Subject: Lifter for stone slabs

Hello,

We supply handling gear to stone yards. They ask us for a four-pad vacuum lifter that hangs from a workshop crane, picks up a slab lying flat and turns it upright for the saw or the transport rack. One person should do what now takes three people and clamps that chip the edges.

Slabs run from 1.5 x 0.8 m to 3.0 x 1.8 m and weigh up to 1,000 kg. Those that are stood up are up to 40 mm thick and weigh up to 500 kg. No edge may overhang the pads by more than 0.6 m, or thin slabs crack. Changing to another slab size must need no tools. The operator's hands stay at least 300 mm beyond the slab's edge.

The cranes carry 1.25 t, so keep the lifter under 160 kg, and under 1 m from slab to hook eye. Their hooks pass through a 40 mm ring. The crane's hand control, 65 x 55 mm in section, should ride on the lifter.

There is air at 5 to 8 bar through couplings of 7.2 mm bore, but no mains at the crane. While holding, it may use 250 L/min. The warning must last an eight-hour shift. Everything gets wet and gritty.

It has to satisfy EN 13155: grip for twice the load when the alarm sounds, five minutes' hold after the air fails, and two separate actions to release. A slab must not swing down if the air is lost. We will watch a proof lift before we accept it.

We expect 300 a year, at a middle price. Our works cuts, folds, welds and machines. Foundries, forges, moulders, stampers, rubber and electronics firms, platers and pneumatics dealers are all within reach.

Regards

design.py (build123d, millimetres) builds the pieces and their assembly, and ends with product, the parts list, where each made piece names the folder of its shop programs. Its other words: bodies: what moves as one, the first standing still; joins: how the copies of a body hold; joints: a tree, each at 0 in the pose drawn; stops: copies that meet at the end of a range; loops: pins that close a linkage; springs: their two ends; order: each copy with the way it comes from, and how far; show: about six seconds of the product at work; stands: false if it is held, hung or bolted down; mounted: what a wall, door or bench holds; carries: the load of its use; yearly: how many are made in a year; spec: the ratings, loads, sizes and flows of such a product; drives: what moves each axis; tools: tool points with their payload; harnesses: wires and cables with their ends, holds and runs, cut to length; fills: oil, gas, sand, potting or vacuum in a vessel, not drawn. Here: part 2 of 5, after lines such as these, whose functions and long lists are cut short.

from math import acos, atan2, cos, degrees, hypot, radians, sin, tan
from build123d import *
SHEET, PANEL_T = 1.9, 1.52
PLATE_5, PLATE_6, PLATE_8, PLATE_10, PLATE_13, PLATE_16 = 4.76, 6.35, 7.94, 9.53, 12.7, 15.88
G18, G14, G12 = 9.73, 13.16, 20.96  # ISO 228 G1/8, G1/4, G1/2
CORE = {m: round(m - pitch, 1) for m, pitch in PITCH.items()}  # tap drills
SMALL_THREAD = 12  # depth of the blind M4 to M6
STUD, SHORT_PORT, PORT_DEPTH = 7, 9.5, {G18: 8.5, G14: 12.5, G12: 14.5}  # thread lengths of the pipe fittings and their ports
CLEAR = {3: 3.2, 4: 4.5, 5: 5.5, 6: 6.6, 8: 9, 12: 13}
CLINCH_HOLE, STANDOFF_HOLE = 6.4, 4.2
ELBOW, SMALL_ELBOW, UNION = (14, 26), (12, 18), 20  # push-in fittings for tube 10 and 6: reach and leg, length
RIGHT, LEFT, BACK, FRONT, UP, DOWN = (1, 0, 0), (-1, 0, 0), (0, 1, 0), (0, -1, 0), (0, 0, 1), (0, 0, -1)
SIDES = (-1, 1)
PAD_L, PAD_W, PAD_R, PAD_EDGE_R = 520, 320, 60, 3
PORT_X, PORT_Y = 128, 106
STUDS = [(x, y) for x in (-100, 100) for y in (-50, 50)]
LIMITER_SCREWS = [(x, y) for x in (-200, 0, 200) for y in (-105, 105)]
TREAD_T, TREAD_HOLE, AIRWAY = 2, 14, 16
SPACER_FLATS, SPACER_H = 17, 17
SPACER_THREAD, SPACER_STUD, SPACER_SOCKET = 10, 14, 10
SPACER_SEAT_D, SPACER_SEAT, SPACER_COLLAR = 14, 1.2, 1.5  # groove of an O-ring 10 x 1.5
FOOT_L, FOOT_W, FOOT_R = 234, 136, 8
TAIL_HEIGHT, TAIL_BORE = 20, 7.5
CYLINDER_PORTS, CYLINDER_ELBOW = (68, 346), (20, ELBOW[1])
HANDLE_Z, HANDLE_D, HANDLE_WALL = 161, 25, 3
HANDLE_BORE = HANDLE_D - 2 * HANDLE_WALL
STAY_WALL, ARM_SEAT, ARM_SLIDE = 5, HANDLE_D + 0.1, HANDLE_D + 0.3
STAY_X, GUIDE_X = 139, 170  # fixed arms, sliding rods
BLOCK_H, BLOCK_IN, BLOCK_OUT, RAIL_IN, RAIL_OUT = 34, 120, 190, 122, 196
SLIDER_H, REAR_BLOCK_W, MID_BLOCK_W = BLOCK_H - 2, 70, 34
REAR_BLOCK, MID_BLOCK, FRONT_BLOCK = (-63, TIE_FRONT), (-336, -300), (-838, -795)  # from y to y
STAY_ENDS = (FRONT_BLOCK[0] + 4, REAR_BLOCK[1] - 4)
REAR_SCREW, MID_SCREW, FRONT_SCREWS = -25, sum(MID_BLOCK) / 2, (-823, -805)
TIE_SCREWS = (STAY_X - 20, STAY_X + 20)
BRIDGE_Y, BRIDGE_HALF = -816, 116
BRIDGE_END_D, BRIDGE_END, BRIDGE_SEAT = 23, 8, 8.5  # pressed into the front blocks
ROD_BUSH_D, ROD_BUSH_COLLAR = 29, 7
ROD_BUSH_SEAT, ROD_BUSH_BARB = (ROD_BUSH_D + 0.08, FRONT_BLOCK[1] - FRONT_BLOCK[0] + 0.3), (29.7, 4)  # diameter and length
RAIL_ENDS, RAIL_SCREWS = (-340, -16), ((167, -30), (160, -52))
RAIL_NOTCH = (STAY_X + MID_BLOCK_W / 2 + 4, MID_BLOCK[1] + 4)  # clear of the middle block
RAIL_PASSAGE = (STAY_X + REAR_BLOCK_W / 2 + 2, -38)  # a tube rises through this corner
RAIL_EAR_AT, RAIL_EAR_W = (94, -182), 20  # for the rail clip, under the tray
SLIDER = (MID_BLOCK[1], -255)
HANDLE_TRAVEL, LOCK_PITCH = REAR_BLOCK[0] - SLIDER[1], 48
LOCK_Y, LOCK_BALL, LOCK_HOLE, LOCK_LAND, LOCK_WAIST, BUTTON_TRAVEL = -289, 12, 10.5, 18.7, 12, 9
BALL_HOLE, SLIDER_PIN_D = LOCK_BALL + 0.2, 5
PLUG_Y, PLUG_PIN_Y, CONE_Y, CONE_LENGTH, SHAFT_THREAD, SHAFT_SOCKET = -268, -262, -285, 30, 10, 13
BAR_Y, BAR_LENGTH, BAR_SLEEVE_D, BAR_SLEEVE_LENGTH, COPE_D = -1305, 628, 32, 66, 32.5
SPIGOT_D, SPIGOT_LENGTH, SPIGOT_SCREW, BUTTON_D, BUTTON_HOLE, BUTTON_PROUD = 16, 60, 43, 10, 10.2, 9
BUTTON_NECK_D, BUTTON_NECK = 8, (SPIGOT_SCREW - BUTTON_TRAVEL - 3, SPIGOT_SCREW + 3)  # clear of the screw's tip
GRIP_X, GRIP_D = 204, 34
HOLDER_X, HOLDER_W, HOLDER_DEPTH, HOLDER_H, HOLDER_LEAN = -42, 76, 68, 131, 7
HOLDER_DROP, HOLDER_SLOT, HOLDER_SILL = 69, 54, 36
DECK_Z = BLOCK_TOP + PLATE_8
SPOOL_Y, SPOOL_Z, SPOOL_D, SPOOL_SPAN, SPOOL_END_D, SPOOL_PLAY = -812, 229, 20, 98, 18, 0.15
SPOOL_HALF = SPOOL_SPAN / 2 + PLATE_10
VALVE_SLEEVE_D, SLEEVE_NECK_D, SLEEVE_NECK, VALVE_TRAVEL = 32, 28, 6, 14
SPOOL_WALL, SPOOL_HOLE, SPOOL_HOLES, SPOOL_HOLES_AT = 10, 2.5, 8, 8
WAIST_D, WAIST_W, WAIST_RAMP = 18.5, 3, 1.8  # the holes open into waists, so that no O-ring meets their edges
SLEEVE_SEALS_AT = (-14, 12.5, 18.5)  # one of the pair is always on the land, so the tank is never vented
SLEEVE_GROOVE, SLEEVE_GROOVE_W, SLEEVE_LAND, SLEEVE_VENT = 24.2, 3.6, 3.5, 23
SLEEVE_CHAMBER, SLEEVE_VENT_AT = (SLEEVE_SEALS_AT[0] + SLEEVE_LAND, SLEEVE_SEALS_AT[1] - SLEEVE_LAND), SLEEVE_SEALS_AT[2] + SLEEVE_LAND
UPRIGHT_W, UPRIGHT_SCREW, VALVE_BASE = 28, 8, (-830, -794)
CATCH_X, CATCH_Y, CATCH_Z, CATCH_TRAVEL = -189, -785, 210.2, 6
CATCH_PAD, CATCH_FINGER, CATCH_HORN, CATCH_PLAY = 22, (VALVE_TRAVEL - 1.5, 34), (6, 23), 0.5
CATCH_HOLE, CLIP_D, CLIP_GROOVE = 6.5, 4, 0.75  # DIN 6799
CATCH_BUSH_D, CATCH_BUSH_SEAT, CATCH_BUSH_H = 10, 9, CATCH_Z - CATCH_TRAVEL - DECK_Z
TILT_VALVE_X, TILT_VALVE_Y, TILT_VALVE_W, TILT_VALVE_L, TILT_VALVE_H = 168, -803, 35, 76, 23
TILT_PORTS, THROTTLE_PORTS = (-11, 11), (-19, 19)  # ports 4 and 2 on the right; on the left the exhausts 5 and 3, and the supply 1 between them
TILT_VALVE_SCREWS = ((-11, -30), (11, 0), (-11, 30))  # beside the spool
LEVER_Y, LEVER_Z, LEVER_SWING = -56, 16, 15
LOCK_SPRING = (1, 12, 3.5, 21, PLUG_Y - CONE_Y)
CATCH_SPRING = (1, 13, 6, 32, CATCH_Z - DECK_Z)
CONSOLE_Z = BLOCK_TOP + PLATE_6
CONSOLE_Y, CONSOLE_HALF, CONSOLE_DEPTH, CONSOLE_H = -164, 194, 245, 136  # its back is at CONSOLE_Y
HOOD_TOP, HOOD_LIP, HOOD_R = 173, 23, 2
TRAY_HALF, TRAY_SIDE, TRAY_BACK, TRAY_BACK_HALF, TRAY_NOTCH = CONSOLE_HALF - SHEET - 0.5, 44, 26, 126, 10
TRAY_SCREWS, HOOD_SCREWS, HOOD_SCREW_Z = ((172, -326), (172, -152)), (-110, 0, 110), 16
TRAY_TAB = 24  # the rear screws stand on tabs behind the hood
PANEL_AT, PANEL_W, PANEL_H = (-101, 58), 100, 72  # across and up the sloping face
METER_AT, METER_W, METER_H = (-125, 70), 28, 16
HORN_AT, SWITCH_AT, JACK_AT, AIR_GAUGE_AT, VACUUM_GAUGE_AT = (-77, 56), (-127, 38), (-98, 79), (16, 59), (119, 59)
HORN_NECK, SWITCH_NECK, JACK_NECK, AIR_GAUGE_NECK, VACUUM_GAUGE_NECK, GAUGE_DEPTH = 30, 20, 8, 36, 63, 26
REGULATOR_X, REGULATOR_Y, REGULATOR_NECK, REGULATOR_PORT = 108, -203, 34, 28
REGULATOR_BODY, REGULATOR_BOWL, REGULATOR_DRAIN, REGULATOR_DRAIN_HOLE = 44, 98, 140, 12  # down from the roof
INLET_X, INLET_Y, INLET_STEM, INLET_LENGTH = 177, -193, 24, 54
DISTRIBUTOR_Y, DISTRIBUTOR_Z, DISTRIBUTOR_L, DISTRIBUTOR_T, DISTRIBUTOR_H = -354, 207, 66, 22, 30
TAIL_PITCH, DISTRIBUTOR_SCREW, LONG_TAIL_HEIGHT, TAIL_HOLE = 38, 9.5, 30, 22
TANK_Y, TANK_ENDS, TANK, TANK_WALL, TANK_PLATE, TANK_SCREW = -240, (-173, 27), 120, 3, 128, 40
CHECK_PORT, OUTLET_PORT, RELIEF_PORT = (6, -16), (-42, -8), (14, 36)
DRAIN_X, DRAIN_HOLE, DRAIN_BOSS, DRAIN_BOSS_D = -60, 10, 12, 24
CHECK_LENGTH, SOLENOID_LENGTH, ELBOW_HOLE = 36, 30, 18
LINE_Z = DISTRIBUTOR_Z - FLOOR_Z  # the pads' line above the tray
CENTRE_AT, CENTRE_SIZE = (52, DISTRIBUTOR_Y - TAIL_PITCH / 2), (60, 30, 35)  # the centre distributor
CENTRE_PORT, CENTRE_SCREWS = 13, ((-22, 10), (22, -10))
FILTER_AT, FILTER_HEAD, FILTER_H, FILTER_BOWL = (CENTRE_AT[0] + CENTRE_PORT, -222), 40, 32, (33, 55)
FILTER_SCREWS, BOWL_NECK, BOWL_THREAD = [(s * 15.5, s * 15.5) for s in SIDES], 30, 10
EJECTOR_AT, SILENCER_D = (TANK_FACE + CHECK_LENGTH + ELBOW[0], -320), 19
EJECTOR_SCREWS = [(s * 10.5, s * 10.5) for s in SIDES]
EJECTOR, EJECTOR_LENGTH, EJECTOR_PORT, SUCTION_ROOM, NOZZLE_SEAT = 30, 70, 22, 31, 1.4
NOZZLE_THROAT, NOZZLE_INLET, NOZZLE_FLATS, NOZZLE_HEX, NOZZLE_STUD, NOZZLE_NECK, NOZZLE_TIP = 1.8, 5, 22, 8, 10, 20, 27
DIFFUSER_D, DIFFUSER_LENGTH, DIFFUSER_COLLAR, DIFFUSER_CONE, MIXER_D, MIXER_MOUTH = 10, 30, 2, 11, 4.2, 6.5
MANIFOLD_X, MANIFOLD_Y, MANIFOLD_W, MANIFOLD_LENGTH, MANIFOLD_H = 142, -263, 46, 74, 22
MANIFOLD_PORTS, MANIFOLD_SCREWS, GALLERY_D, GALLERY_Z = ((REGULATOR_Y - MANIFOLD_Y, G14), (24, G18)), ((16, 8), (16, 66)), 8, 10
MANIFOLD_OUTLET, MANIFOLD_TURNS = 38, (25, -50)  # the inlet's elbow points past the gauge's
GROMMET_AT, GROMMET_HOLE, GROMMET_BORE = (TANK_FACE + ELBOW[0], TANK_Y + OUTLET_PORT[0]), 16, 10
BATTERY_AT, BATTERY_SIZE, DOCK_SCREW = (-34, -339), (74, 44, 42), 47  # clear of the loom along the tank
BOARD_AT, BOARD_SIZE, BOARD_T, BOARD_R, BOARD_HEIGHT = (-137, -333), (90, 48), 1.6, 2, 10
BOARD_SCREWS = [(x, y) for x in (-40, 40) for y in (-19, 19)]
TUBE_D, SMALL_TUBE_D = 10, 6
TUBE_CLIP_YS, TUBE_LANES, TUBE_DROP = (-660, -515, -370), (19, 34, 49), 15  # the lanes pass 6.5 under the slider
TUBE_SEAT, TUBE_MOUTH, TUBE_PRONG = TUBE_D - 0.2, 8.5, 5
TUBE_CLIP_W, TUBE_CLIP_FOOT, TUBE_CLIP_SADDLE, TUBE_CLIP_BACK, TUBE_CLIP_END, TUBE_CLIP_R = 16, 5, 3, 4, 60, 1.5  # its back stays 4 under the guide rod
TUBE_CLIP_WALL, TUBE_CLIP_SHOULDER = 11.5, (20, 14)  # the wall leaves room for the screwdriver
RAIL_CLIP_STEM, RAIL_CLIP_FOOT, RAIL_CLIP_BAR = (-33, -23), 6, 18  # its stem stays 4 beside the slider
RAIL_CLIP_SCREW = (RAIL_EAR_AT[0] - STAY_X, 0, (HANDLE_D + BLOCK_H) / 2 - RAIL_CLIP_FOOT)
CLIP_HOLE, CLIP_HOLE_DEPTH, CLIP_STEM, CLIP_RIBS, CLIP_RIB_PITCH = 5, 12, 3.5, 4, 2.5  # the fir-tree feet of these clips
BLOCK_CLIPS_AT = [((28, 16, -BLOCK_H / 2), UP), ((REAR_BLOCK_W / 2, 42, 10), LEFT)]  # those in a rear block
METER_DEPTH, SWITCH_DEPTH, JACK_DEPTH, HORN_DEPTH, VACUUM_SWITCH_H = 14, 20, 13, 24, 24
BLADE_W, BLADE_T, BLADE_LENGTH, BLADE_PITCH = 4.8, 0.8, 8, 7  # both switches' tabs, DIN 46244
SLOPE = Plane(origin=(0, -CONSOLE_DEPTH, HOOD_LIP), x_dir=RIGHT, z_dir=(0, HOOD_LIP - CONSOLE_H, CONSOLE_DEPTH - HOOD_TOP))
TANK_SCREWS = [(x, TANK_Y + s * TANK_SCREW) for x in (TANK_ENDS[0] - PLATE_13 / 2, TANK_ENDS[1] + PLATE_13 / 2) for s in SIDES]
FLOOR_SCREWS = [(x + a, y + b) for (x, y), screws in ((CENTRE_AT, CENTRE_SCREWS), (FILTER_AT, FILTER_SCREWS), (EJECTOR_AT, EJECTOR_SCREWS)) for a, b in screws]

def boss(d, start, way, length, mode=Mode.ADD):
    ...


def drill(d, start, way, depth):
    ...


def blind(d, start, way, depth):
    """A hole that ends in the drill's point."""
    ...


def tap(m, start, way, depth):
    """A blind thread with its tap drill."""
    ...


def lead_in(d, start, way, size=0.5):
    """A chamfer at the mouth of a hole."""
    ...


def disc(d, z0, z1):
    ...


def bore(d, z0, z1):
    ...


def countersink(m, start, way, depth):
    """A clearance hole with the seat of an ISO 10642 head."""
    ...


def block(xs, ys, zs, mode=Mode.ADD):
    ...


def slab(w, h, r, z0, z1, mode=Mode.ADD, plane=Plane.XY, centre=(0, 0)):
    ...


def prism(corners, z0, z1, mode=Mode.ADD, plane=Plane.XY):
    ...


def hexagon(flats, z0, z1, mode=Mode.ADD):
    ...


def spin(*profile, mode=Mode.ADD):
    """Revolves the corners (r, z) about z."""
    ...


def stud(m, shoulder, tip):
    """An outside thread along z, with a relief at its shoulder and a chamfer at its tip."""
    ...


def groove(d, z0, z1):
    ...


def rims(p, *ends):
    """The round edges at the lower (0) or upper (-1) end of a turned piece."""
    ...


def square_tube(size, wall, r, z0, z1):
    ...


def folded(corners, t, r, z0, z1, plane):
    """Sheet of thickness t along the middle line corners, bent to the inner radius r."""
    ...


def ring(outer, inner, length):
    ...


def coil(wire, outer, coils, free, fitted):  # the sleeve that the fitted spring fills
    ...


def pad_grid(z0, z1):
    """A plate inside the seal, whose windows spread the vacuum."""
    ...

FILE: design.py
def make_limiter():  # it limits the seal's squeeze; its slots lead from the port to the windows
    with BuildPart() as p:
        pad_grid(-PLATE_5, 0)
        with BuildSketch(), GridLocations(2 * PORT_X, 0, 2, 1):
            SlotCenterToCenter(2 * PORT_Y, AIRWAY, rotation=90)
        extrude(amount=-PLATE_5, mode=Mode.SUBTRACT)
        for x, y in LIMITER_SCREWS:
            countersink(5, (x, y, -PLATE_5), UP, PLATE_5)
    return p.part


def make_pad_tread():  # nitrile rubber, whose friction carries the upright slab; its notches lead the vacuum out to the seal
    with BuildPart() as p:
        pad_grid(0, TREAD_T)
        with BuildSketch(), GridLocations(2 * PORT_X, PAD_W, 2, 2):
            SlotCenterToCenter(PAD_W - 2 * PORT_Y, AIRWAY, rotation=90)
        extrude(amount=TREAD_T, mode=Mode.SUBTRACT)
        for x, y in LIMITER_SCREWS:
            drill(TREAD_HOLE, (x, y, 0), UP, TREAD_T)
    return p.part


def make_pad_spacer():
    with BuildPart() as p:
        hexagon(SPACER_FLATS, 0, SPACER_H)
        disc(SPACER_THREAD, -SPACER_COLLAR, 0)
        stud(SPACER_THREAD, -SPACER_COLLAR, -SPACER_STUD)
        tap(8, (0, 0, SPACER_H), DOWN, SPACER_SOCKET)  # blind, so that it can't leak
    return p.part


def make_pad_foot():
    with BuildPart() as p:
        slab(FOOT_L, FOOT_W, FOOT_R, 0, PLATE_6)
        for x, y in STUDS:
            drill(CLEAR[8], (x, y, 0), UP, PLATE_6)
    return p.part


# ---------------------------------------------------------------- handle
def make_handle_arm():
    front, back = STAY_ENDS
    with BuildPart() as p:
        boss(HANDLE_D, (0, 0, 0), BACK, back - front)
        drill(HANDLE_D - 2 * STAY_WALL, (0, 0, 0), BACK, back - front)
        for y in (REAR_SCREW, *FRONT_SCREWS):
            drill(CLEAR[6], (0, y - front, -HANDLE_D), UP, 2 * HANDLE_D)
        for y in (*TUBE_CLIP_YS, MID_SCREW):
            drill(5, (0, y - front, 0), DOWN, HANDLE_D)
        for step in range(0, HANDLE_TRAVEL + 1, LOCK_PITCH):
            drill(LOCK_HOLE, (-HANDLE_D, LOCK_Y + step - front, 0), RIGHT, 2 * HANDLE_D)
    return p.part


def arm_block(span, seat, screws, width, height=BLOCK_H, centre=0, m=6):
    """A block on a handle arm, whose axis is y; x points outward, and y = 0 is the block's front."""
    slab(width, height, 1.5, span[0] - span[1], 0, plane=Plane.XZ, centre=(centre, 0))
    drill(ARM_SEAT, (0, seat[0] - span[0], 0), BACK, seat[1] - seat[0])
    for y, end, way in zip(seat, span, (BACK, FRONT)):
        if y == end:
            lead_in(ARM_SEAT, (0, y - span[0], 0), way)
    for y in screws:
        drill(CLEAR[m], (0, y - span[0], -BLOCK_H), UP, 2 * BLOCK_H)


def make_rear_block():
    with BuildPart() as p:
        arm_block(REAR_BLOCK, (REAR_BLOCK[0], STAY_ENDS[1]), [REAR_SCREW], REAR_BLOCK_W)
        for x in TIE_SCREWS:
            tap(8, (x - STAY_X, REAR_BLOCK[1] - REAR_BLOCK[0], 0), FRONT, 20)
        for x, y in RAIL_SCREWS:
            for s in SIDES:  # the block fits left and right
                tap(6, (s * (x - STAY_X), y - REAR_BLOCK[0], BLOCK_H / 2), DOWN, SMALL_THREAD)
        for clip, way in BLOCK_CLIPS_AT:
            blind(CLIP_HOLE, clip, way, CLIP_HOLE_DEPTH)
    return p.part


def make_middle_block():  # the slider's stop
    with BuildPart() as p:
        arm_block(MID_BLOCK, MID_BLOCK, [MID_SCREW], MID_BLOCK_W, SLIDER_H, m=5)
    return p.part


def make_front_block():
    with BuildPart() as p:
        arm_block(FRONT_BLOCK, (STAY_ENDS[0], FRONT_BLOCK[1]), FRONT_SCREWS, BLOCK_OUT - BRIDGE_HALF, centre=(BLOCK_OUT + BRIDGE_HALF) / 2 - STAY_X)
        drill(ROD_BUSH_D, (GUIDE_X - STAY_X, 0, 0), BACK, FRONT_BLOCK[1] - FRONT_BLOCK[0])
        lead_in(ROD_BUSH_D, (GUIDE_X - STAY_X, 0, 0), BACK)
        drill(BRIDGE_END_D, (BRIDGE_HALF - STAY_X, BRIDGE_Y - FRONT_BLOCK[0], 0), RIGHT, BRIDGE_SEAT)
    return p.part


def make_bridge():
    end = BRIDGE_HALF + BRIDGE_END
    with BuildPart() as p:
        disc(HANDLE_D, -BRIDGE_HALF, BRIDGE_HALF)
        disc(BRIDGE_END_D + 0.05, -end, end)
        chamfer(rims(p, 0, -1), 0.5)
        bore(HANDLE_D - 2 * STAY_WALL, -end, end)
    return p.part


def make_rod_bush():
    (seat_d, seat), (barb_d, barb) = ROD_BUSH_SEAT, ROD_BUSH_BARB
    with BuildPart() as p:
        disc(32, -ROD_BUSH_COLLAR, 0)
        disc(seat_d, 0, seat)
        spin((0, seat), (barb_d / 2, seat), (barb_d / 2, seat + 1), (barb_d / 2 - 0.8, seat + barb), (0, seat + barb))
        bore(HANDLE_D + 0.4, -ROD_BUSH_COLLAR, seat + barb)
    return p.part


def make_rail():
    """It reaches out from the rear block, so that the console takes no part in the handle's bending. Left and right are the same piece, turned over."""
    bolts = [*RAIL_SCREWS, (STAY_X, REAR_SCREW)]
    heads = [(-x, y) for x, y in TANK_SCREWS[:2]] + [(MANIFOLD_X + x, MANIFOLD_Y + y) for x, y in MANIFOLD_SCREWS]
    holes = [(6, *h) for h in TRAY_SCREWS] + [(CLEAR[6], *h) for h in bolts] + [(12, *h) for h in heads] + [(5, *RAIL_EAR_AT)]
    (front, back), (notch_x, notch_y), (passage_x, passage_y) = RAIL_ENDS, RAIL_NOTCH, RAIL_PASSAGE
    tip, (ear_front, ear_back) = RAIL_EAR_AT[0] - RAIL_EAR_W / 2, (RAIL_EAR_AT[1] + s * RAIL_EAR_W / 2 for s in SIDES)
    with BuildPart() as p:
        with BuildSketch() as outline:
            with Locations((-STAY_X, 0)):
                Polygon((RAIL_IN, back), (RAIL_IN, ear_back), (tip, ear_back), (tip, ear_front), (RAIL_IN, ear_front), (RAIL_IN, notch_y), RAIL_NOTCH,
                        (notch_x, front), (RAIL_OUT, front), (RAIL_OUT, passage_y), RAIL_PASSAGE, (passage_x, back), align=None)
            fillet(outline.vertices(), 4)
        extrude(amount=PLATE_6 / 2, both=True)
        for d, x, y in holes:
            drill(d, (x - STAY_X, y, -PLATE_6), UP, 2 * PLATE_6)
    return p.part


def tube_seats(lanes, mouth):
    """Seats that tubes 10 snap into; mouth is Align.MAX for those open below, Align.MIN for those open above."""
    with BuildSketch() as seats, Locations(*((x, -TUBE_DROP) for x in lanes)):
        Circle(TUBE_SEAT / 2)
        Rectangle(TUBE_MOUTH, TUBE_D, align=(Align.CENTER, mouth))
    return seats.sketch


def make_tube_clip():  # a comb with a saddle for the handle arm
    half, low = TUBE_CLIP_W / 2, -TUBE_DROP - TUBE_PRONG
    seats = tube_seats(TUBE_LANES, Align.MAX)
    with BuildPart() as p:
        with BuildSketch(Plane.XZ) as outline:
            Polygon((-half, -TUBE_CLIP_FOOT), (TUBE_CLIP_WALL, -TUBE_CLIP_FOOT), (TUBE_CLIP_WALL, low), (TUBE_CLIP_END, low), (TUBE_CLIP_END, -TUBE_CLIP_BACK),
                    *zip(TUBE_CLIP_SHOULDER, (-TUBE_CLIP_BACK, TUBE_CLIP_SADDLE)), (-half, TUBE_CLIP_SADDLE), align=None)
            with Locations((0, HANDLE_D / 2)):
                Circle(HANDLE_D / 2, mode=Mode.SUBTRACT)
            add(seats, mode=Mode.SUBTRACT)
            fillet(outline.vertices(), TUBE_CLIP_R)
        extrude(amount=PLATE_10 / 2, both=True)
        bore(CLEAR[5], -TUBE_CLIP_FOOT, TUBE_CLIP_SADDLE)
    return p.part


def make_rail_clip():  # it hangs from the rail, reaches round the slider's way and carries the two tilt tubes
    """The origin is on the handle arm's underside."""
    x, _, seat = RAIL_CLIP_SCREW
    toe, (outer, inner), top = x - TUBE_CLIP_W / 2, RAIL_CLIP_STEM, seat + RAIL_CLIP_FOOT
    high = TUBE_PRONG - TUBE_DROP
    low, seats = high - RAIL_CLIP_BAR, tube_seats(TUBE_LANES[1:], Align.MIN)
    with BuildPart() as p:
        with BuildSketch(Plane.XZ) as outline:
            Polygon((toe, top), (toe, seat), (outer, seat), (outer, low), (TUBE_CLIP_END, low), (TUBE_CLIP_END, high), (inner, high), (inner, top), align=None)
            add(seats, mode=Mode.SUBTRACT)
            fillet(outline.vertices(), TUBE_CLIP_R)
        extrude(amount=PLATE_10 / 2, both=True)
        drill(CLEAR[5], RAIL_CLIP_SCREW, UP, RAIL_CLIP_FOOT)
    return p.part


def make_guide_rod():
    """y = 0 is the handlebar's axis."""
    with BuildPart() as p:
        boss(HANDLE_D, (0, 0, 0), BACK, SLIDER[1] - BAR_Y)
        drill(HANDLE_BORE, (0, 0, 0), BACK, SLIDER[1] - BAR_Y)
        drill(COPE_D, (-HANDLE_D, 0, 0), RIGHT, 2 * HANDLE_D)
        drill(BALL_HOLE, (HANDLE_D, LOCK_Y - BAR_Y, 0), LEFT, 2 * HANDLE_D)
        for m, y in ((4, SPIGOT_SCREW), (SLIDER_PIN_D, PLUG_PIN_Y - BAR_Y)):
            drill(CLEAR[m], (0, y, -HANDLE_D), UP, 2 * HANDLE_D)
    return p.part


def make_slider():
    """Fixed on the guide rod, whose axis is y; it runs on the handle arm."""
    length = SLIDER[1] - SLIDER[0]
    with BuildPart() as p:
        slab(BLOCK_OUT - BLOCK_IN, SLIDER_H, 10, -length, 0, plane=Plane.XZ, centre=((BLOCK_OUT + BLOCK_IN) / 2 - GUIDE_X, 0))
        for d, x in ((ARM_SEAT, 0), (ARM_SLIDE, STAY_X - GUIDE_X)):
            drill(d, (x, 0, 0), BACK, length)
            lead_in(d, (x, 0, 0), BACK)
            lead_in(d, (x, length, 0), FRONT)
        drill(BALL_HOLE, (STAY_X - GUIDE_X, LOCK_Y - SLIDER[0], 0), RIGHT, BLOCK_OUT - STAY_X)
        drill(SLIDER_PIN_D, (0, PLUG_PIN_Y - SLIDER[0], -BLOCK_H), UP, 2 * BLOCK_H)
    return p.part


def make_rod_plug():
    with BuildPart() as p:
        disc(HANDLE_BORE - 0.2, 0, SLIDER[1] - PLUG_Y)
        chamfer(p.edges().filter_by(GeomType.CIRCLE), 0.5)
        drill(SLIDER_PIN_D, (0, -HANDLE_D, PLUG_PIN_Y - PLUG_Y), BACK, 2 * HANDLE_D)
    return p.part


def make_spring_pin():  # slit, and 5.5 across until it is driven in
    return ring(SLIDER_PIN_D, 3, SLIDER_H)


def make_lock_cone():  # its land holds the ball in the arm, its waist lets it go
    land, waist, stop = LOCK_LAND / 2, LOCK_WAIST / 2, PLUG_Y - CONE_Y - BUTTON_TRAVEL
    with BuildPart() as p:
        spin((0, stop), (4.5, stop), (4.5, 0), (land, 0), (land, -5.5), (waist, -9.5), (waist, -CONE_LENGTH), (0, -CONE_LENGTH))
        chamfer(rims(p, 0, -1), 0.5)
        fillet(p.edges().filter_by(GeomType.CIRCLE).filter_by_position(Axis.Z, -0.1, 0.1).sort_by(SortBy.RADIUS)[0], 0.5)
        tap(6, (0, 0, -CONE_LENGTH), UP, SHAFT_SOCKET)
    return p.part


def make_lock_spring():
    return coil(*LOCK_SPRING)


def make_lock_ball():
    with BuildPart() as p:
        Sphere(LOCK_BALL / 2)
    return p.part


SHAFT_Y = BAR_Y + SPIGOT_LENGTH - SHAFT_THREAD
SHAFT_LENGTH = CONE_Y - CONE_LENGTH + SHAFT_THREAD - SHAFT_Y


def make_lock_shaft():
    with BuildPart() as p:
        disc(6, 0, SHAFT_LENGTH)
    return p.part


def make_lock_button():
    with BuildPart() as p:
        disc(BUTTON_D, -BAR_SLEEVE_D / 2 - BUTTON_PROUD, SPIGOT_LENGTH)
        fillet(rims(p, 0), 2)
        groove(BUTTON_NECK_D, *BUTTON_NECK)
        tap(6, (0, 0, SPIGOT_LENGTH), DOWN, SHAFT_SOCKET)
    return p.part


def make_handlebar():
    with BuildPart() as p:
        disc(HANDLE_D, -BAR_LENGTH / 2, BAR_LENGTH / 2)
        bore(HANDLE_BORE, -BAR_LENGTH / 2, BAR_LENGTH / 2)
        for s in SIDES:
            drill(SPIGOT_D, (-HANDLE_D, 0, s * GUIDE_X), RIGHT, 2 * HANDLE_D)
    return p.part


def make_bar_sleeve():
    with BuildPart() as p:
        disc(BAR_SLEEVE_D, -BAR_SLEEVE_LENGTH / 2, BAR_SLEEVE_LENGTH / 2)
        chamfer(p.edges().filter_by(GeomType.CIRCLE), 1)
        bore(HANDLE_D + 0.2, -BAR_SLEEVE_LENGTH / 2, BAR_SLEEVE_LENGTH / 2)
        drill(SPIGOT_D, (-BAR_SLEEVE_D, 0, 0), RIGHT, 2 * BAR_SLEEVE_D)
    return p.part


def make_bar_spigot():
    with BuildPart() as p:
        disc(SPIGOT_D - 0.1, -BAR_SLEEVE_D / 2, BAR_SLEEVE_D / 2)
        disc(HANDLE_BORE - 0.2, BAR_SLEEVE_D / 2, SPIGOT_LENGTH)
        chamfer(rims(p, 0, -1), 0.8)
        bore(BUTTON_HOLE, -BAR_SLEEVE_D, SPIGOT_LENGTH)
        drill(4, (0, 0, SPIGOT_SCREW), FRONT, HANDLE_D)
    return p.part


def make_grip():
    r, length = GRIP_D / 2, BAR_LENGTH / 2 - GRIP_X
    with BuildPart() as p:
        spin((0, 0), (r + 2, 0), (r + 2, 4), (r - 1, 8), (r, 30), (r + 0.5, length + 6), (0, length + 6))
        fillet(p.edges().group_by(Axis.Z)[-1], 6)
        bore(HANDLE_D - 0.7, 0, length)
    return p.part


def make_holder_body():
    x, t = (HOLDER_W - SHEET) / 2, SHEET
    with BuildPart() as p:
        folded([(-x, t - HOLDER_DEPTH), (-x, -t / 2), (x, -t / 2), (x, t - HOLDER_DEPTH)], t, HOOD_R, t, HOLDER_H, Plane.XY)
        prism([(-HOLDER_DEPTH, 0), (6 - HOLDER_DEPTH, 0), (-HOLDER_DEPTH, 6)], -HOLDER_W, HOLDER_W, Mode.SUBTRACT, Plane.YZ)
    return p.part


def make_holder_front():
    t = SHEET
    with BuildPart() as p:
        folded([(0, t / 2), (t / 2 - HOLDER_DEPTH, t / 2), (t / 2 - HOLDER_DEPTH, HOLDER_H)], t, HOOD_R, -HOLDER_W / 2, HOLDER_W / 2, Plane.YZ)
        slab(HOLDER_SLOT, HOLDER_H, 2, 0, HOLDER_DEPTH, Mode.SUBTRACT, Plane.XZ, (0, HOLDER_SILL + HOLDER_H / 2))
    return p.part


# ---------------------------------------------------------------- slide valve and tilt valve
def make_valve_spool():
    """The tank is at -z and the pads at +z, with a wall between."""
    land, floor = (SPOOL_D - SPOOL_PLAY) / 2, WAIST_W / 2
    waist = (land, -floor - WAIST_RAMP), (WAIST_D / 2, -floor), (WAIST_D / 2, floor), (land, floor + WAIST_RAMP)
    with BuildPart() as p:
        for s in SIDES:  # a cone at each shoulder leads the O-rings on
            spin((0, 0), (land, 0), *((r, s * (SPOOL_HOLES_AT + z)) for r, z in waist),
                 (land, s * (SPOOL_SPAN / 2 - 1)), (land - 0.3, s * SPOOL_SPAN / 2), (0, s * SPOOL_SPAN / 2))
        disc(SPOOL_END_D - SPOOL_PLAY, -SPOOL_HALF, SPOOL_HALF)
        chamfer(rims(p, 0, -1), 0.3)
        for s in SIDES:
            blind(CORE[G14], (0, 0, s * SPOOL_HALF), (0, 0, -s), SPOOL_HALF - SPOOL_WALL / 2)
            drill(G14, (0, 0, s * SPOOL_HALF), (0, 0, -s), PORT_DEPTH[G14])
            with Locations((0, 0, s * SPOOL_HOLES_AT)), PolarLocations(WAIST_D / 2, SPOOL_HOLES):
                Cylinder(SPOOL_HOLE / 2, WAIST_D / 2, rotation=(0, 90, 0), mode=Mode.SUBTRACT)
    return p.part


def make_valve_sleeve():
    start, end = VALVE_TRAVEL - SPOOL_SPAN / 2, SPOOL_SPAN / 2
    with BuildPart() as p:
        disc(VALVE_SLEEVE_D, start + SLEEVE_NECK, end - SLEEVE_NECK)
        chamfer(rims(p, 0, -1), 1)
        disc(SLEEVE_NECK_D, start, end)
        bore(SPOOL_D, start, end)
        bore(SLEEVE_VENT, SLEEVE_VENT_AT, end)  # vents the pads
        chamfer(rims(p, 0, -1), 0.5)
        bore(SLEEVE_GROOVE, *SLEEVE_CHAMBER)  # joins both rings of holes
        for z in SLEEVE_SEALS_AT:  # grooves for O-rings 19.5 x 2.65
            bore(SLEEVE_GROOVE, z - SLEEVE_GROOVE_W / 2, z + SLEEVE_GROOVE_W / 2)
    return p.part


def make_valve_upright():
    height = SPOOL_Z - DECK_Z
    with BuildPart() as p:
        block((-UPRIGHT_W / 2, UPRIGHT_W / 2), (-height, 0), (-PLATE_10 / 2, PLATE_10 / 2))
        disc(UPRIGHT_W, -PLATE_10 / 2, PLATE_10 / 2)
        bore(SPOOL_END_D, -PLATE_10, PLATE_10)
        for s in SIDES:
            tap(4, (s * UPRIGHT_SCREW, -height, 0), BACK, SMALL_THREAD)
    return p.part


def make_valve_base():
    """Its origin lies under the middle of the spool."""
    front, back = (y - SPOOL_Y for y in VALVE_BASE)
    ear_x, ear_y = CATCH_X + STAY_X + 10, CATCH_Y - SPOOL_Y + 10
    with BuildPart() as p:
        with BuildSketch() as outline:
            Polygon((-SPOOL_HALF, front), (SPOOL_HALF, front), (SPOOL_HALF, back), (ear_x, back), (ear_x, ear_y), (-SPOOL_HALF, ear_y), align=None)
            fillet(outline.vertices(), 2.5)
        extrude(amount=PLATE_8)
        for y in FRONT_SCREWS:
            drill(6, (0, y - SPOOL_Y, 0), UP, PLATE_8)
        for x in SIDES:
            for y in SIDES:
                countersink(4, (x * (SPOOL_HALF - PLATE_10 / 2), y * UPRIGHT_SCREW, 0), UP, PLATE_8)
        drill(CATCH_BUSH_SEAT, (CATCH_X + STAY_X, CATCH_Y - SPOOL_Y, 0), UP, PLATE_8)
    return p.part

def make_safety_catch():  # a thumb button; its finger stands in the sleeve's way, and with the horn straddles the upright
    (finger, finger_length), (horn, horn_length), half = CATCH_FINGER, CATCH_HORN, CATCH_PAD / 2
    inner, outer = -STAY_X - SPOOL_SPAN / 2 - CATCH_X + CATCH_PLAY, -STAY_X - SPOOL_HALF - CATCH_X - CATCH_PLAY
    with BuildPart() as p:
        with BuildSketch() as outline:
            Polygon((outer - horn, half), (outer - horn, -horn_length), (outer, -horn_length), (outer, -half),
                    (inner, -half), (inner, -finger_length), (inner + finger, -finger_length), (inner + finger, half), align=None)
            fillet(outline.vertices(), 2)
        extrude(amount=PLATE_8)
        bore(5, 0, PLATE_8)
    return p.part


def make_catch_bush():  # it guides the stem over four diameters, and stops the button
    with BuildPart() as p:
        disc(CATCH_BUSH_SEAT + 0.04, -PLATE_8, 0)
        chamfer(rims(p, 0), 0.4)
        disc(CATCH_BUSH_D, 0, CATCH_BUSH_H)
        bore(CATCH_HOLE, -PLATE_8, CATCH_BUSH_H)
    return p.part


def make_catch_stem():
    top = CATCH_Z - DECK_Z
    with BuildPart() as p:
        disc(CATCH_HOLE - 0.1, -PLATE_8 - 2.5, top)
        chamfer(rims(p, 0), 0.4)
        stud(5, top, top + PLATE_8)
        groove(CLIP_D, -PLATE_8 - CLIP_GROOVE, -PLATE_8)
    return p.part


def make_catch_spring():
    return coil(*CATCH_SPRING)


def make_catch_clip():
    with BuildPart() as p:
        disc(9, 0, 0.7)
        bore(CLIP_D, 0, 0.7)
        block((0, 5), (-1.67, 1.67), (0, 0.7), Mode.SUBTRACT)
    return p.part


def make_lever_plate():
    """Its origin lies under the middle of the tilt valve."""
    inner = STAY_X - 12
    with BuildPart() as p:
        slab(BLOCK_OUT - 3 - inner, 2 * (TILT_VALVE_Y - FRONT_BLOCK[0]), 3, 0, PLATE_8, centre=((BLOCK_OUT - 3 + inner) / 2 - TILT_VALVE_X, 0))
        for y in FRONT_SCREWS:
            drill(6, (STAY_X - TILT_VALVE_X, y - TILT_VALVE_Y, 0), UP, PLATE_8)
        for x, y in TILT_VALVE_SCREWS:
            drill(4, (x, y, 0), UP, PLATE_8)
    return p.part


TILT_VALVE_PORTS = [(d, (s * TILT_VALVE_W / 2, y, TILT_VALVE_H / 2), (-s, 0, 0), SHORT_PORT)
                    for d, s, ys in ((G14, 1, TILT_PORTS), (G14, -1, [0]), (G18, -1, THROTTLE_PORTS)) for y in ys]


def make_tilt_valve():
    with BuildPart() as p:
        slab(TILT_VALVE_W, TILT_VALVE_L, 1.5, 0, TILT_VALVE_H)
        slab(TILT_VALVE_W + 2, -2 * LEVER_Y - TILT_VALVE_L, 5, 0, 28, centre=(0, LEVER_Y))
        drill(16.1, (-7.1, LEVER_Y, LEVER_Z), RIGHT, 14.2)
        prism([(LEVER_Y - 4, LEVER_Z), (LEVER_Y + 4, LEVER_Z), (LEVER_Y + 7.4, 28), (LEVER_Y - 7.4, 28)], -7.1, 7.1, Mode.SUBTRACT, Plane.YZ)
        for x, y in TILT_VALVE_SCREWS:
            drill(CLEAR[4], (x, y, 0), UP, TILT_VALVE_H)
            drill(8, (x, y, TILT_VALVE_H), DOWN, 5)
        for words in TILT_VALVE_PORTS:
            drill(*words)
    return p.part


def make_tilt_lever():
    with BuildPart() as p:
        spin((0, 0), (4, 0), (4, 15.5), (10.5, 15.5), (10.5, 23), (7, 29), (7.5, 36), (5.5, 41), (8.5, 75), (7, 79), (0, 80))
        boss(16, (-7, 0, 0), RIGHT, 14)
    return p.part


def make_throttle():  # its needle turns, and the nut locks it
    with BuildPart() as p:
        disc(G18, -STUD, 0)
        hexagon(14, 0, 6)
        spin((0, 6), (6.5, 6), (6.5, 18), (2.5, 18), (2.5, 28), (5.5, 28), (5.5, 35), (0, 35))
        hexagon(9, 20, 23)
        bore(5, -STUD, 15)
    return p.part


# ---------------------------------------------------------------- console: origin at the middle of its lower back edge
def hood_outline(inset):
    """The hood's side view, inset from its outside; it runs on below z = 0."""
    with BuildSketch(Plane.YZ) as view:
        Polygon((0, -20), (0, CONSOLE_H), (-HOOD_TOP, CONSOLE_H), (-CONSOLE_DEPTH, HOOD_LIP), (-CONSOLE_DEPTH, -20), align=None)
        if inset:
            offset(amount=-inset, kind=Kind.INTERSECTION)
        fillet(view.vertices(), HOOD_R + SHEET - inset)
    return view.sketch


def alarm_cutouts(plane):
    for place, neck in ((HORN_AT, HORN_NECK), (SWITCH_AT, SWITCH_NECK), (JACK_AT, JACK_NECK)):
        drill(neck + 0.3, plane.from_local_coords((*place, 5)), tuple(-plane.z_dir), 10)
    slab(METER_W + 0.3, METER_H + 0.3, 0.5, -5, 5, Mode.SUBTRACT, plane, METER_AT)


def make_hood():
    with BuildPart() as p:
        extrude(hood_outline(0), CONSOLE_HALF - SHEET, both=True)
        extrude(hood_outline(SHEET), CONSOLE_HALF, both=True, mode=Mode.SUBTRACT)
        split(bisect_by=Plane.XY, keep=Keep.TOP)
        alarm_cutouts(SLOPE)
        for place, neck in ((AIR_GAUGE_AT, AIR_GAUGE_NECK), (VACUUM_GAUGE_AT, VACUUM_GAUGE_NECK)):
            drill(neck + 0.4, SLOPE.from_local_coords((*place, 5)), tuple(-SLOPE.z_dir), 10)
        drill(REGULATOR_NECK + 0.5, (REGULATOR_X, REGULATOR_Y - CONSOLE_Y, CONSOLE_H), DOWN, SHEET)
        drill(13.5, (INLET_X, INLET_Y - CONSOLE_Y, CONSOLE_H), DOWN, SHEET)
        drill(22, (INLET_X, 0, CONSOLE_H - SHEET - INLET_STEM), FRONT, SHEET)  # handle of the inlet cock
        for x in HOOD_SCREWS:
            drill(CLEAR[5], (x, 0, HOOD_SCREW_Z), FRONT, SHEET)
        for s in SIDES:  # the tray's tabs pass here
            slab(TRAY_TAB + 4, 2 * SHEET + 2, 1.5, 0, SHEET, Mode.SUBTRACT, Plane.XZ, (s * TRAY_SCREWS[1][0], 0))
    return p.part


def make_hood_side():
    with BuildPart() as p:
        extrude(hood_outline(0), SHEET / 2, both=True)
        split(bisect_by=Plane.XY, keep=Keep.TOP)
        with BuildSketch(Plane.YZ), Locations((DISTRIBUTOR_Y - CONSOLE_Y, 0)):  # open slots: the hood lifts off the slackened distributors
            SlotCenterToCenter(2 * (DISTRIBUTOR_Z - CONSOLE_Z + DISTRIBUTOR_SCREW), CLEAR[6], rotation=90)
            with Locations((-TAIL_PITCH / 2, 0)):
                SlotCenterToCenter(2 * (DISTRIBUTOR_Z - CONSOLE_Z), TAIL_HOLE, rotation=90)
        extrude(amount=SHEET, both=True, mode=Mode.SUBTRACT)
    return p.part


def make_tray():
    t = SHEET
    x, y, front, tab_x = TRAY_HALF - t / 2, -SHEET - t / 2, 2.5 - CONSOLE_DEPTH, TRAY_SCREWS[1][0]
    screws = TANK_SCREWS + [(s * a, b) for s in SIDES for a, b in TRAY_SCREWS] + [(MANIFOLD_X + a, MANIFOLD_Y + b) for a, b in MANIFOLD_SCREWS]
    holes = [(CLEAR[6], *h) for h in screws] + [(CLEAR[4], *h) for h in FLOOR_SCREWS] + [(GROMMET_HOLE, *GROMMET_AT), (32, DRAIN_X, TANK_Y)]
    holes += [(FILTER_BOWL[0] + 2, *FILTER_AT), (SILENCER_D + 1, *EJECTOR_AT), (REGULATOR_DRAIN_HOLE, REGULATOR_X, REGULATOR_Y)]
    holes += [(ELBOW_HOLE, MANIFOLD_X - MANIFOLD_W / 2 - ELBOW[0], MANIFOLD_Y + MANIFOLD_OUTLET), (ELBOW_HOLE, FILTER_AT[0], FILTER_AT[1] + FILTER_HEAD / 2 + ELBOW[0])]
    holes += [(CLINCH_HOLE, BATTERY_AT[0] + s * DOCK_SCREW, BATTERY_AT[1]) for s in SIDES]
    holes += [(STANDOFF_HOLE, BOARD_AT[0] + a, BOARD_AT[1] + b) for a, b in BOARD_SCREWS]
    with BuildPart() as p:
        folded([(-x, TRAY_SIDE), (-x, t / 2), (x, t / 2), (x, TRAY_SIDE)], t, HOOD_R, TRAY_NOTCH, -front, Plane.XZ)
        folded([(y, TRAY_BACK), (y, t / 2), (-20, t / 2)], t, HOOD_R, -TRAY_BACK_HALF, TRAY_BACK_HALF, Plane.YZ)
        split(bisect_by=SLOPE.offset(-3), keep=Keep.BOTTOM)
        for s in SIDES:
            slab(TRAY_TAB, 2 * TRAY_TAB, 5, 0, t, centre=(s * tab_x, 0))
        roots = p.edges().filter_by(Axis.Z).filter_by_position(Axis.Y, -TRAY_NOTCH - 0.1, -TRAY_NOTCH + 0.1)
        fillet(roots.filter_by_position(Axis.X, -tab_x, tab_x), 4)
        for d, a, b in ((TAIL_HOLE, -TAIL_PITCH / 2, 0), *((CLINCH_HOLE, 0, s * DISTRIBUTOR_SCREW) for s in SIDES)):
            drill(d, (-CONSOLE_HALF, DISTRIBUTOR_Y - CONSOLE_Y + a, DISTRIBUTOR_Z - CONSOLE_Z + b), RIGHT, 2 * CONSOLE_HALF)
        for a in HOOD_SCREWS:
            drill(CLINCH_HOLE, (a, 0, HOOD_SCREW_Z), FRONT, 10)
        for d, a, b in holes:
            drill(d, (a, b - CONSOLE_Y, 0), UP, t)
    return p.part


def make_alarm_panel():
    with BuildPart() as p:
        slab(PANEL_W, PANEL_H, 4, 0, PANEL_T)
        alarm_cutouts(Plane(origin=(-PANEL_AT[0], -PANEL_AT[1], 0)))
    return p.part


def make_tank_shell():
    with BuildPart() as p:
        square_tube(TANK, TANK_WALL, 2 * TANK_WALL, 0, TANK_ENDS[1] - TANK_ENDS[0])
        drill(DRAIN_HOLE, (0, 0, DRAIN_X - TANK_ENDS[0]), FRONT, TANK)
    return p.part


TANK_PORTS = ((CHECK_PORT, G14), (OUTLET_PORT, G14), (RELIEF_PORT, G14))


def tank_plate(ports):
    with BuildPart() as p:
        slab(TANK_PLATE, TANK_PLATE, 8, 0, PLATE_13)
        for s in SIDES:
            tap(6, (s * TANK_SCREW, -TANK_PLATE / 2, PLATE_13 / 2), BACK, SMALL_THREAD)
        for place, d in ports:
            drill(d, (*place, 0), UP, PLATE_13)
    return p.part


def make_tank_end():
    return tank_plate(())


def make_tank_port_end():
    return tank_plate(TANK_PORTS)


def make_drain_boss():
    return ring(DRAIN_BOSS_D, G14, DRAIN_BOSS)


def make_ejector():  # air runs along z: nozzle, suction room, diffuser, and the silencer under the tray
    with BuildPart() as p:
        block((-EJECTOR / 2, EJECTOR / 2), (-EJECTOR / 2, EJECTOR / 2), (0, EJECTOR_LENGTH))
        bore(17.7, 0, NOZZLE_SEAT)  # seat of the O-ring 12.8 x 1.8
        bore(G14, 0, PORT_DEPTH[G14])
        bore(CORE[G14], 0, SUCTION_ROOM)
        bore(DIFFUSER_D, 0, EJECTOR_LENGTH)
        tap(G14, (0, 0, EJECTOR_LENGTH), DOWN, PORT_DEPTH[G14])
        drill(G14, (-EJECTOR / 2, 0, EJECTOR_PORT), RIGHT, SHORT_PORT)
        blind(CORE[G14], (-EJECTOR / 2, 0, EJECTOR_PORT), RIGHT, EJECTOR / 2)
        for x, y in EJECTOR_SCREWS:
            tap(4, (x, y, EJECTOR_LENGTH), DOWN, SMALL_THREAD)
    return p.part


def make_nozzle():
    inlet = -NOZZLE_HEX - STUD
    with BuildPart() as p:
        hexagon(NOZZLE_FLATS, -NOZZLE_HEX, 0)
        stud(G18, -NOZZLE_HEX, inlet)
        stud(G14, 0, NOZZLE_STUD)
        spin((0, NOZZLE_STUD), (4, NOZZLE_STUD), (4, NOZZLE_NECK), (1.7, NOZZLE_TIP), (0, NOZZLE_TIP))
        blind(NOZZLE_INLET, (0, 0, inlet), UP, NOZZLE_NECK - inlet)
        bore(NOZZLE_THROAT, 0, NOZZLE_TIP)
    return p.part


def make_diffuser():  # its collar lies on the floor of the suction room
    with BuildPart() as p:
        disc(DIFFUSER_D + 0.04, 0, DIFFUSER_LENGTH - DIFFUSER_CONE)
        chamfer(rims(p, -1), 0.27)
        disc(DIFFUSER_D - 0.5, 0, DIFFUSER_LENGTH)
        disc(11.4, -DIFFUSER_COLLAR, 0)
        bore(MIXER_D, -DIFFUSER_COLLAR, DIFFUSER_LENGTH)
        lead_in(MIXER_D, (0, 0, -DIFFUSER_COLLAR), UP, (MIXER_MOUTH - MIXER_D) / 2)
        spin((0, DIFFUSER_LENGTH), (MIXER_D / 2, DIFFUSER_LENGTH - DIFFUSER_CONE), (MIXER_MOUTH / 2, DIFFUSER_LENGTH), mode=Mode.SUBTRACT)
    return p.part


def make_manifold():
    inlet = MANIFOLD_PORTS[0][0]
    with BuildPart() as p:
        slab(MANIFOLD_W, MANIFOLD_LENGTH, 1, 0, MANIFOLD_H, centre=(0, MANIFOLD_LENGTH / 2))
        blind(GALLERY_D, (0, 0, GALLERY_Z), BACK, inlet + 2)
        tap(G18, (0, 0, GALLERY_Z), BACK, SHORT_PORT)
        blind(GALLERY_D - 1, (-MANIFOLD_W / 2, MANIFOLD_OUTLET, GALLERY_Z), RIGHT, MANIFOLD_W / 2)
        tap(G14, (-MANIFOLD_W / 2, MANIFOLD_OUTLET, GALLERY_Z), RIGHT, SHORT_PORT)
        for y, d in MANIFOLD_PORTS:
            tap(d, (0, y, MANIFOLD_H), DOWN, SHORT_PORT)
        for x, y in MANIFOLD_SCREWS:
            tap(6, (x, y, 0), UP, 13)
    return p.part


def make_distributor():
    """z points away from the console, x to the back."""
    with BuildPart() as p:
        slab(DISTRIBUTOR_L, DISTRIBUTOR_H, 6, 0, DISTRIBUTOR_T, centre=(2, 0))
        drill(G14, (-TAIL_PITCH / 2, 0, 0), UP, DISTRIBUTOR_T)
        tap(G14, (TAIL_PITCH / 2, 0, DISTRIBUTOR_T), DOWN, PORT_DEPTH[G14])
        blind(CORE[G18], (DISTRIBUTOR_L / 2 + 2, 0, DISTRIBUTOR_T / 2), LEFT, (DISTRIBUTOR_L + TAIL_PITCH) / 2)
        drill(G18, (DISTRIBUTOR_L / 2 + 2, 0, DISTRIBUTOR_T / 2), LEFT, PORT_DEPTH[G18])
        for s in SIDES:
            drill(CLEAR[5], (0, s * DISTRIBUTOR_SCREW, 0), UP, DISTRIBUTOR_T)
    return p.part


CENTRE_PORTS = ((G14, (CENTRE_PORT, CENTRE_SIZE[1] / 2, LINE_Z), FRONT, 12), (G18, (-CENTRE_PORT, CENTRE_SIZE[1] / 2, LINE_Z), FRONT, 12),
                (G18, (0, 0, CENTRE_SIZE[2]), DOWN, 12))


def make_centre_distributor():  # on the pads' side of filter and slide valve: hoses at its ends, switch and outlet behind, the gauge on top
    half, back, top = CENTRE_SIZE[0] / 2, CENTRE_SIZE[1] / 2, CENTRE_SIZE[2]
    with BuildPart() as p:
        block((-half, half), (-back, back), (0, top))
        drill(CORE[G14], (-half, 0, LINE_Z), RIGHT, 2 * half)
        for s in SIDES:
            drill(G14, (s * half, 0, LINE_Z), (-s, 0, 0), SHORT_PORT)
        for d, start, way, depth in CENTRE_PORTS:
            drill(d, start, way, PORT_DEPTH[G18])
            blind(CORE[d], start, way, depth)
        for x, y in CENTRE_SCREWS:
            tap(4, (x, y, 0), UP, SMALL_THREAD)
    return p.part


def make_battery_dock():
    x, y = (size / 2 + 0.2 + SHEET / 2 for size in BATTERY_SIZE[:2])
    z, end = BATTERY_SIZE[2] + SHEET / 2, DOCK_SCREW + 8
    with BuildPart() as p:
        folded([(-end, SHEET / 2), (-x, SHEET / 2), (-x, z), (x, z), (x, SHEET / 2), (end, SHEET / 2)], SHEET, HOOD_R, -15, 15, Plane.XZ)
        folded([(-y, z - 10), (-y, z), (y, z), (y, z - 10)], SHEET, HOOD_R, -10, 10, Plane.YZ)
        fillet(p.edges().filter_by(Axis.Z).filter_by_position(Axis.X, -11, 11).filter_by_position(Axis.Y, -16, 16), 3)
        for s in SIDES:
            drill(CLEAR[5], (s * DOCK_SCREW, 0, 0), UP, SHEET)
    return p.part


def make_alarm_board():
    with BuildPart() as p:
        slab(*BOARD_SIZE, BOARD_R, 0, BOARD_T)
        for x, y in BOARD_SCREWS:
            drill(CLEAR[3], (x, y, 0), UP, BOARD_T)
    return p.part


# ---------------------------------------------------------------- bought fittings and instruments: z = 0 is the face that they seat on
def hose_tail(height):
    with BuildPart() as p:
        spin((0, -STUD), (G14 / 2, -STUD), (G14 / 2, 0), (7.5, 0), (7.5, 11), (10, 12), (10, height - 1), (9, height), (0, height))
        hexagon(17, 0, 6)
        bore(TAIL_BORE, -STUD, height)
    return p.part


def make_hose_tail():
    return hose_tail(TAIL_HEIGHT)


def make_long_tail():  # without a cock, so that gauge and horn always watch every pad
    return hose_tail(LONG_TAIL_HEIGHT)


def fitting(thread, flats, body, passage, reach, leg=0, *legs):
    """A straight fitting, or with legs an elbow or a tee, reach above its seat."""
    with BuildPart() as p:
        disc(thread, -STUD, 0)
        hexagon(flats, 0, 5)
        disc(body, 5, reach + (body / 2 if legs else 0))
        fillet(p.edges().group_by(Axis.Z)[-1], 2)
        for way in legs:
            boss(body - 1, (0, 0, reach), way, leg)
        bore(passage, -STUD, reach + (passage / 2 if legs else 0))
        for way in legs:
            drill(passage - 0.5, (0, 0, reach), way, leg)
    return p.part


def make_tube_elbow():
    return fitting(G14, 17, 16, 7.5, *ELBOW, RIGHT)


def make_small_elbow():
    return fitting(G18, 13, 12, 4.5, *SMALL_ELBOW, RIGHT)


def make_small_tee():
    return fitting(G18, 13, 12, 4.5, *SMALL_ELBOW, RIGHT, LEFT)


def make_tube_union():
    return fitting(G14, 17, 16, 7, UNION)


def make_cylinder_elbow():
    return fitting(G12, 24, 16, 7.5, *CYLINDER_ELBOW, RIGHT)


def make_cylinder_tee():
    return fitting(G12, 24, 16, 7.5, *CYLINDER_ELBOW, RIGHT, LEFT)


def make_port_plug():
    with BuildPart() as p:
        disc(G18, -STUD, 0)
        hexagon(5, -4, 0, Mode.SUBTRACT)
    return p.part


def cock_handle(stem, wing, height):
    """The plug of a cock with its wing handle; z is the stem, x the passage."""
    with BuildPart() as p:
        disc(13, -7, 7)
        disc(7, 7, stem)
        disc(16, stem, stem + 7)
        slab(wing, height, 4, -3, 3, plane=Plane.XZ, centre=(0, stem + 1 + height / 2))
        drill(7, (-7, 0, 0), RIGHT, 14)
    return p.part


def make_inlet_cock():
    with BuildPart() as p:
        slab(21, 21, 5, -40, 0)
        disc(16, -INLET_LENGTH, -40)
        bore(7, -INLET_LENGTH, 0)
        bore(G14, -11, 0)
        drill(13.1, (0, -7.1, -INLET_STEM), BACK, 14.2)
        drill(7.1, (0, 0, -INLET_STEM), BACK, 11)
    return p.part


def make_inlet_cock_handle():
    return cock_handle(CONSOLE_Y - INLET_Y - 3, 20, 18)


def make_air_plug():  # quick coupling plug, nominal bore 7.2
    with BuildPart() as p:
        spin((0, -10), (G14 / 2, -10), (G14 / 2, 0), (6, 5), (6, 14), (4.7, 15.5), (4.7, 18), (6, 19.5), (6, 22), (5, 23), (5, 30), (0, 30))
        hexagon(17, 0, 5)
        bore(7.2, -10, 30)
    return p.part


def make_regulator():  # its filter bowl drains through the tray
    with BuildPart() as p:
        slab(40, 40, 6, -REGULATOR_BODY, 0)
        disc(36, -REGULATOR_BOWL, -REGULATOR_BODY)
        fillet(rims(p, 0), 8)
        disc(18, -REGULATOR_BOWL - 22, -REGULATOR_BOWL)
        disc(8, -REGULATOR_DRAIN, -REGULATOR_BOWL)
        disc(REGULATOR_NECK, 0, 8)
        disc(20, 8, 30)
        drill(G14, (-20, 0, -REGULATOR_PORT), RIGHT, 10)
        drill(G14, (20, 0, -REGULATOR_PORT), LEFT, 10)
        drill(7, (-20, 0, -REGULATOR_PORT), RIGHT, 40)
    return p.part


def make_regulator_knob():
    with BuildPart() as p:
        disc(33, 8.2, 44)
        fillet(p.edges().group_by(Axis.Z)[-1], 2)
        bore(20.1, 8.2, 30.1)
    return p.part


def make_check_valve():
    with BuildPart() as p:
        disc(G14, -STUD, 0)
        hexagon(17, 0, CHECK_LENGTH)
        bore(7, -STUD, CHECK_LENGTH)
        bore(G14, CHECK_LENGTH - SHORT_PORT, CHECK_LENGTH)
    return p.part


FILTER_PORTS = [(G14, (0, s * FILTER_HEAD / 2, LINE_Z), (0, -s, 0), SHORT_PORT) for s in SIDES] + [(4, (x, y, 0), UP, SMALL_THREAD) for x, y in FILTER_SCREWS]


def make_filter():  # the head stands on the tray
    with BuildPart() as p:
        slab(FILTER_HEAD, FILTER_HEAD, 3, 0, FILTER_H)
        bore(BOWL_NECK, 0, BOWL_THREAD)
        drill(8, (0, -FILTER_HEAD / 2, LINE_Z), BACK, FILTER_HEAD)
        for words in FILTER_PORTS:
            drill(*words)
    return p.part


def make_filter_bowl():  # it hangs under the tray, where it is seen, and unscrewed by hand
    d, length = FILTER_BOWL
    with BuildPart() as p:
        disc(d, -length, 0)
        fillet(rims(p, 0), 6)
        disc(BOWL_NECK, 0, BOWL_THREAD - 1)
        bore(BOWL_NECK - 5, 4 - length, BOWL_THREAD)
    return p.part


def make_silencer():
    with BuildPart() as p:
        spin((0, -STUD), (G14 / 2, -STUD), (G14 / 2, 0), (SILENCER_D / 2, 0), (SILENCER_D / 2, 32), (8, 34), (0, 34))
        bore(8, -STUD, 30)
        for z in range(8, 30, 5):
            drill(3, (-10, 0, z), RIGHT, 20)
    return p.part


def make_solenoid_valve():
    with BuildPart() as p:
        slab(22, 22, 2, 0, SOLENOID_LENGTH)
        slab(22, 26, 4, -43, -11, plane=Plane.XZ, centre=(0, SOLENOID_LENGTH / 2))
        bore(4, 0, SOLENOID_LENGTH)
        bore(G18, 0, 9)
        bore(G18, SOLENOID_LENGTH - 9, SOLENOID_LENGTH)
    return p.part


def make_vacuum_switch():
    with BuildPart() as p:
        disc(G18, -STUD, 0)
        hexagon(24, 0, 12)
        disc(23, 12, VACUUM_SWITCH_H)
        bore(3, -STUD, 6)
        with Locations((0, 0, VACUUM_SWITCH_H + BLADE_LENGTH / 2)), GridLocations(BLADE_PITCH, 0, 3, 1):  # alarm contact, common, saving contact
            Box(BLADE_W, BLADE_T, BLADE_LENGTH)
    return p.part
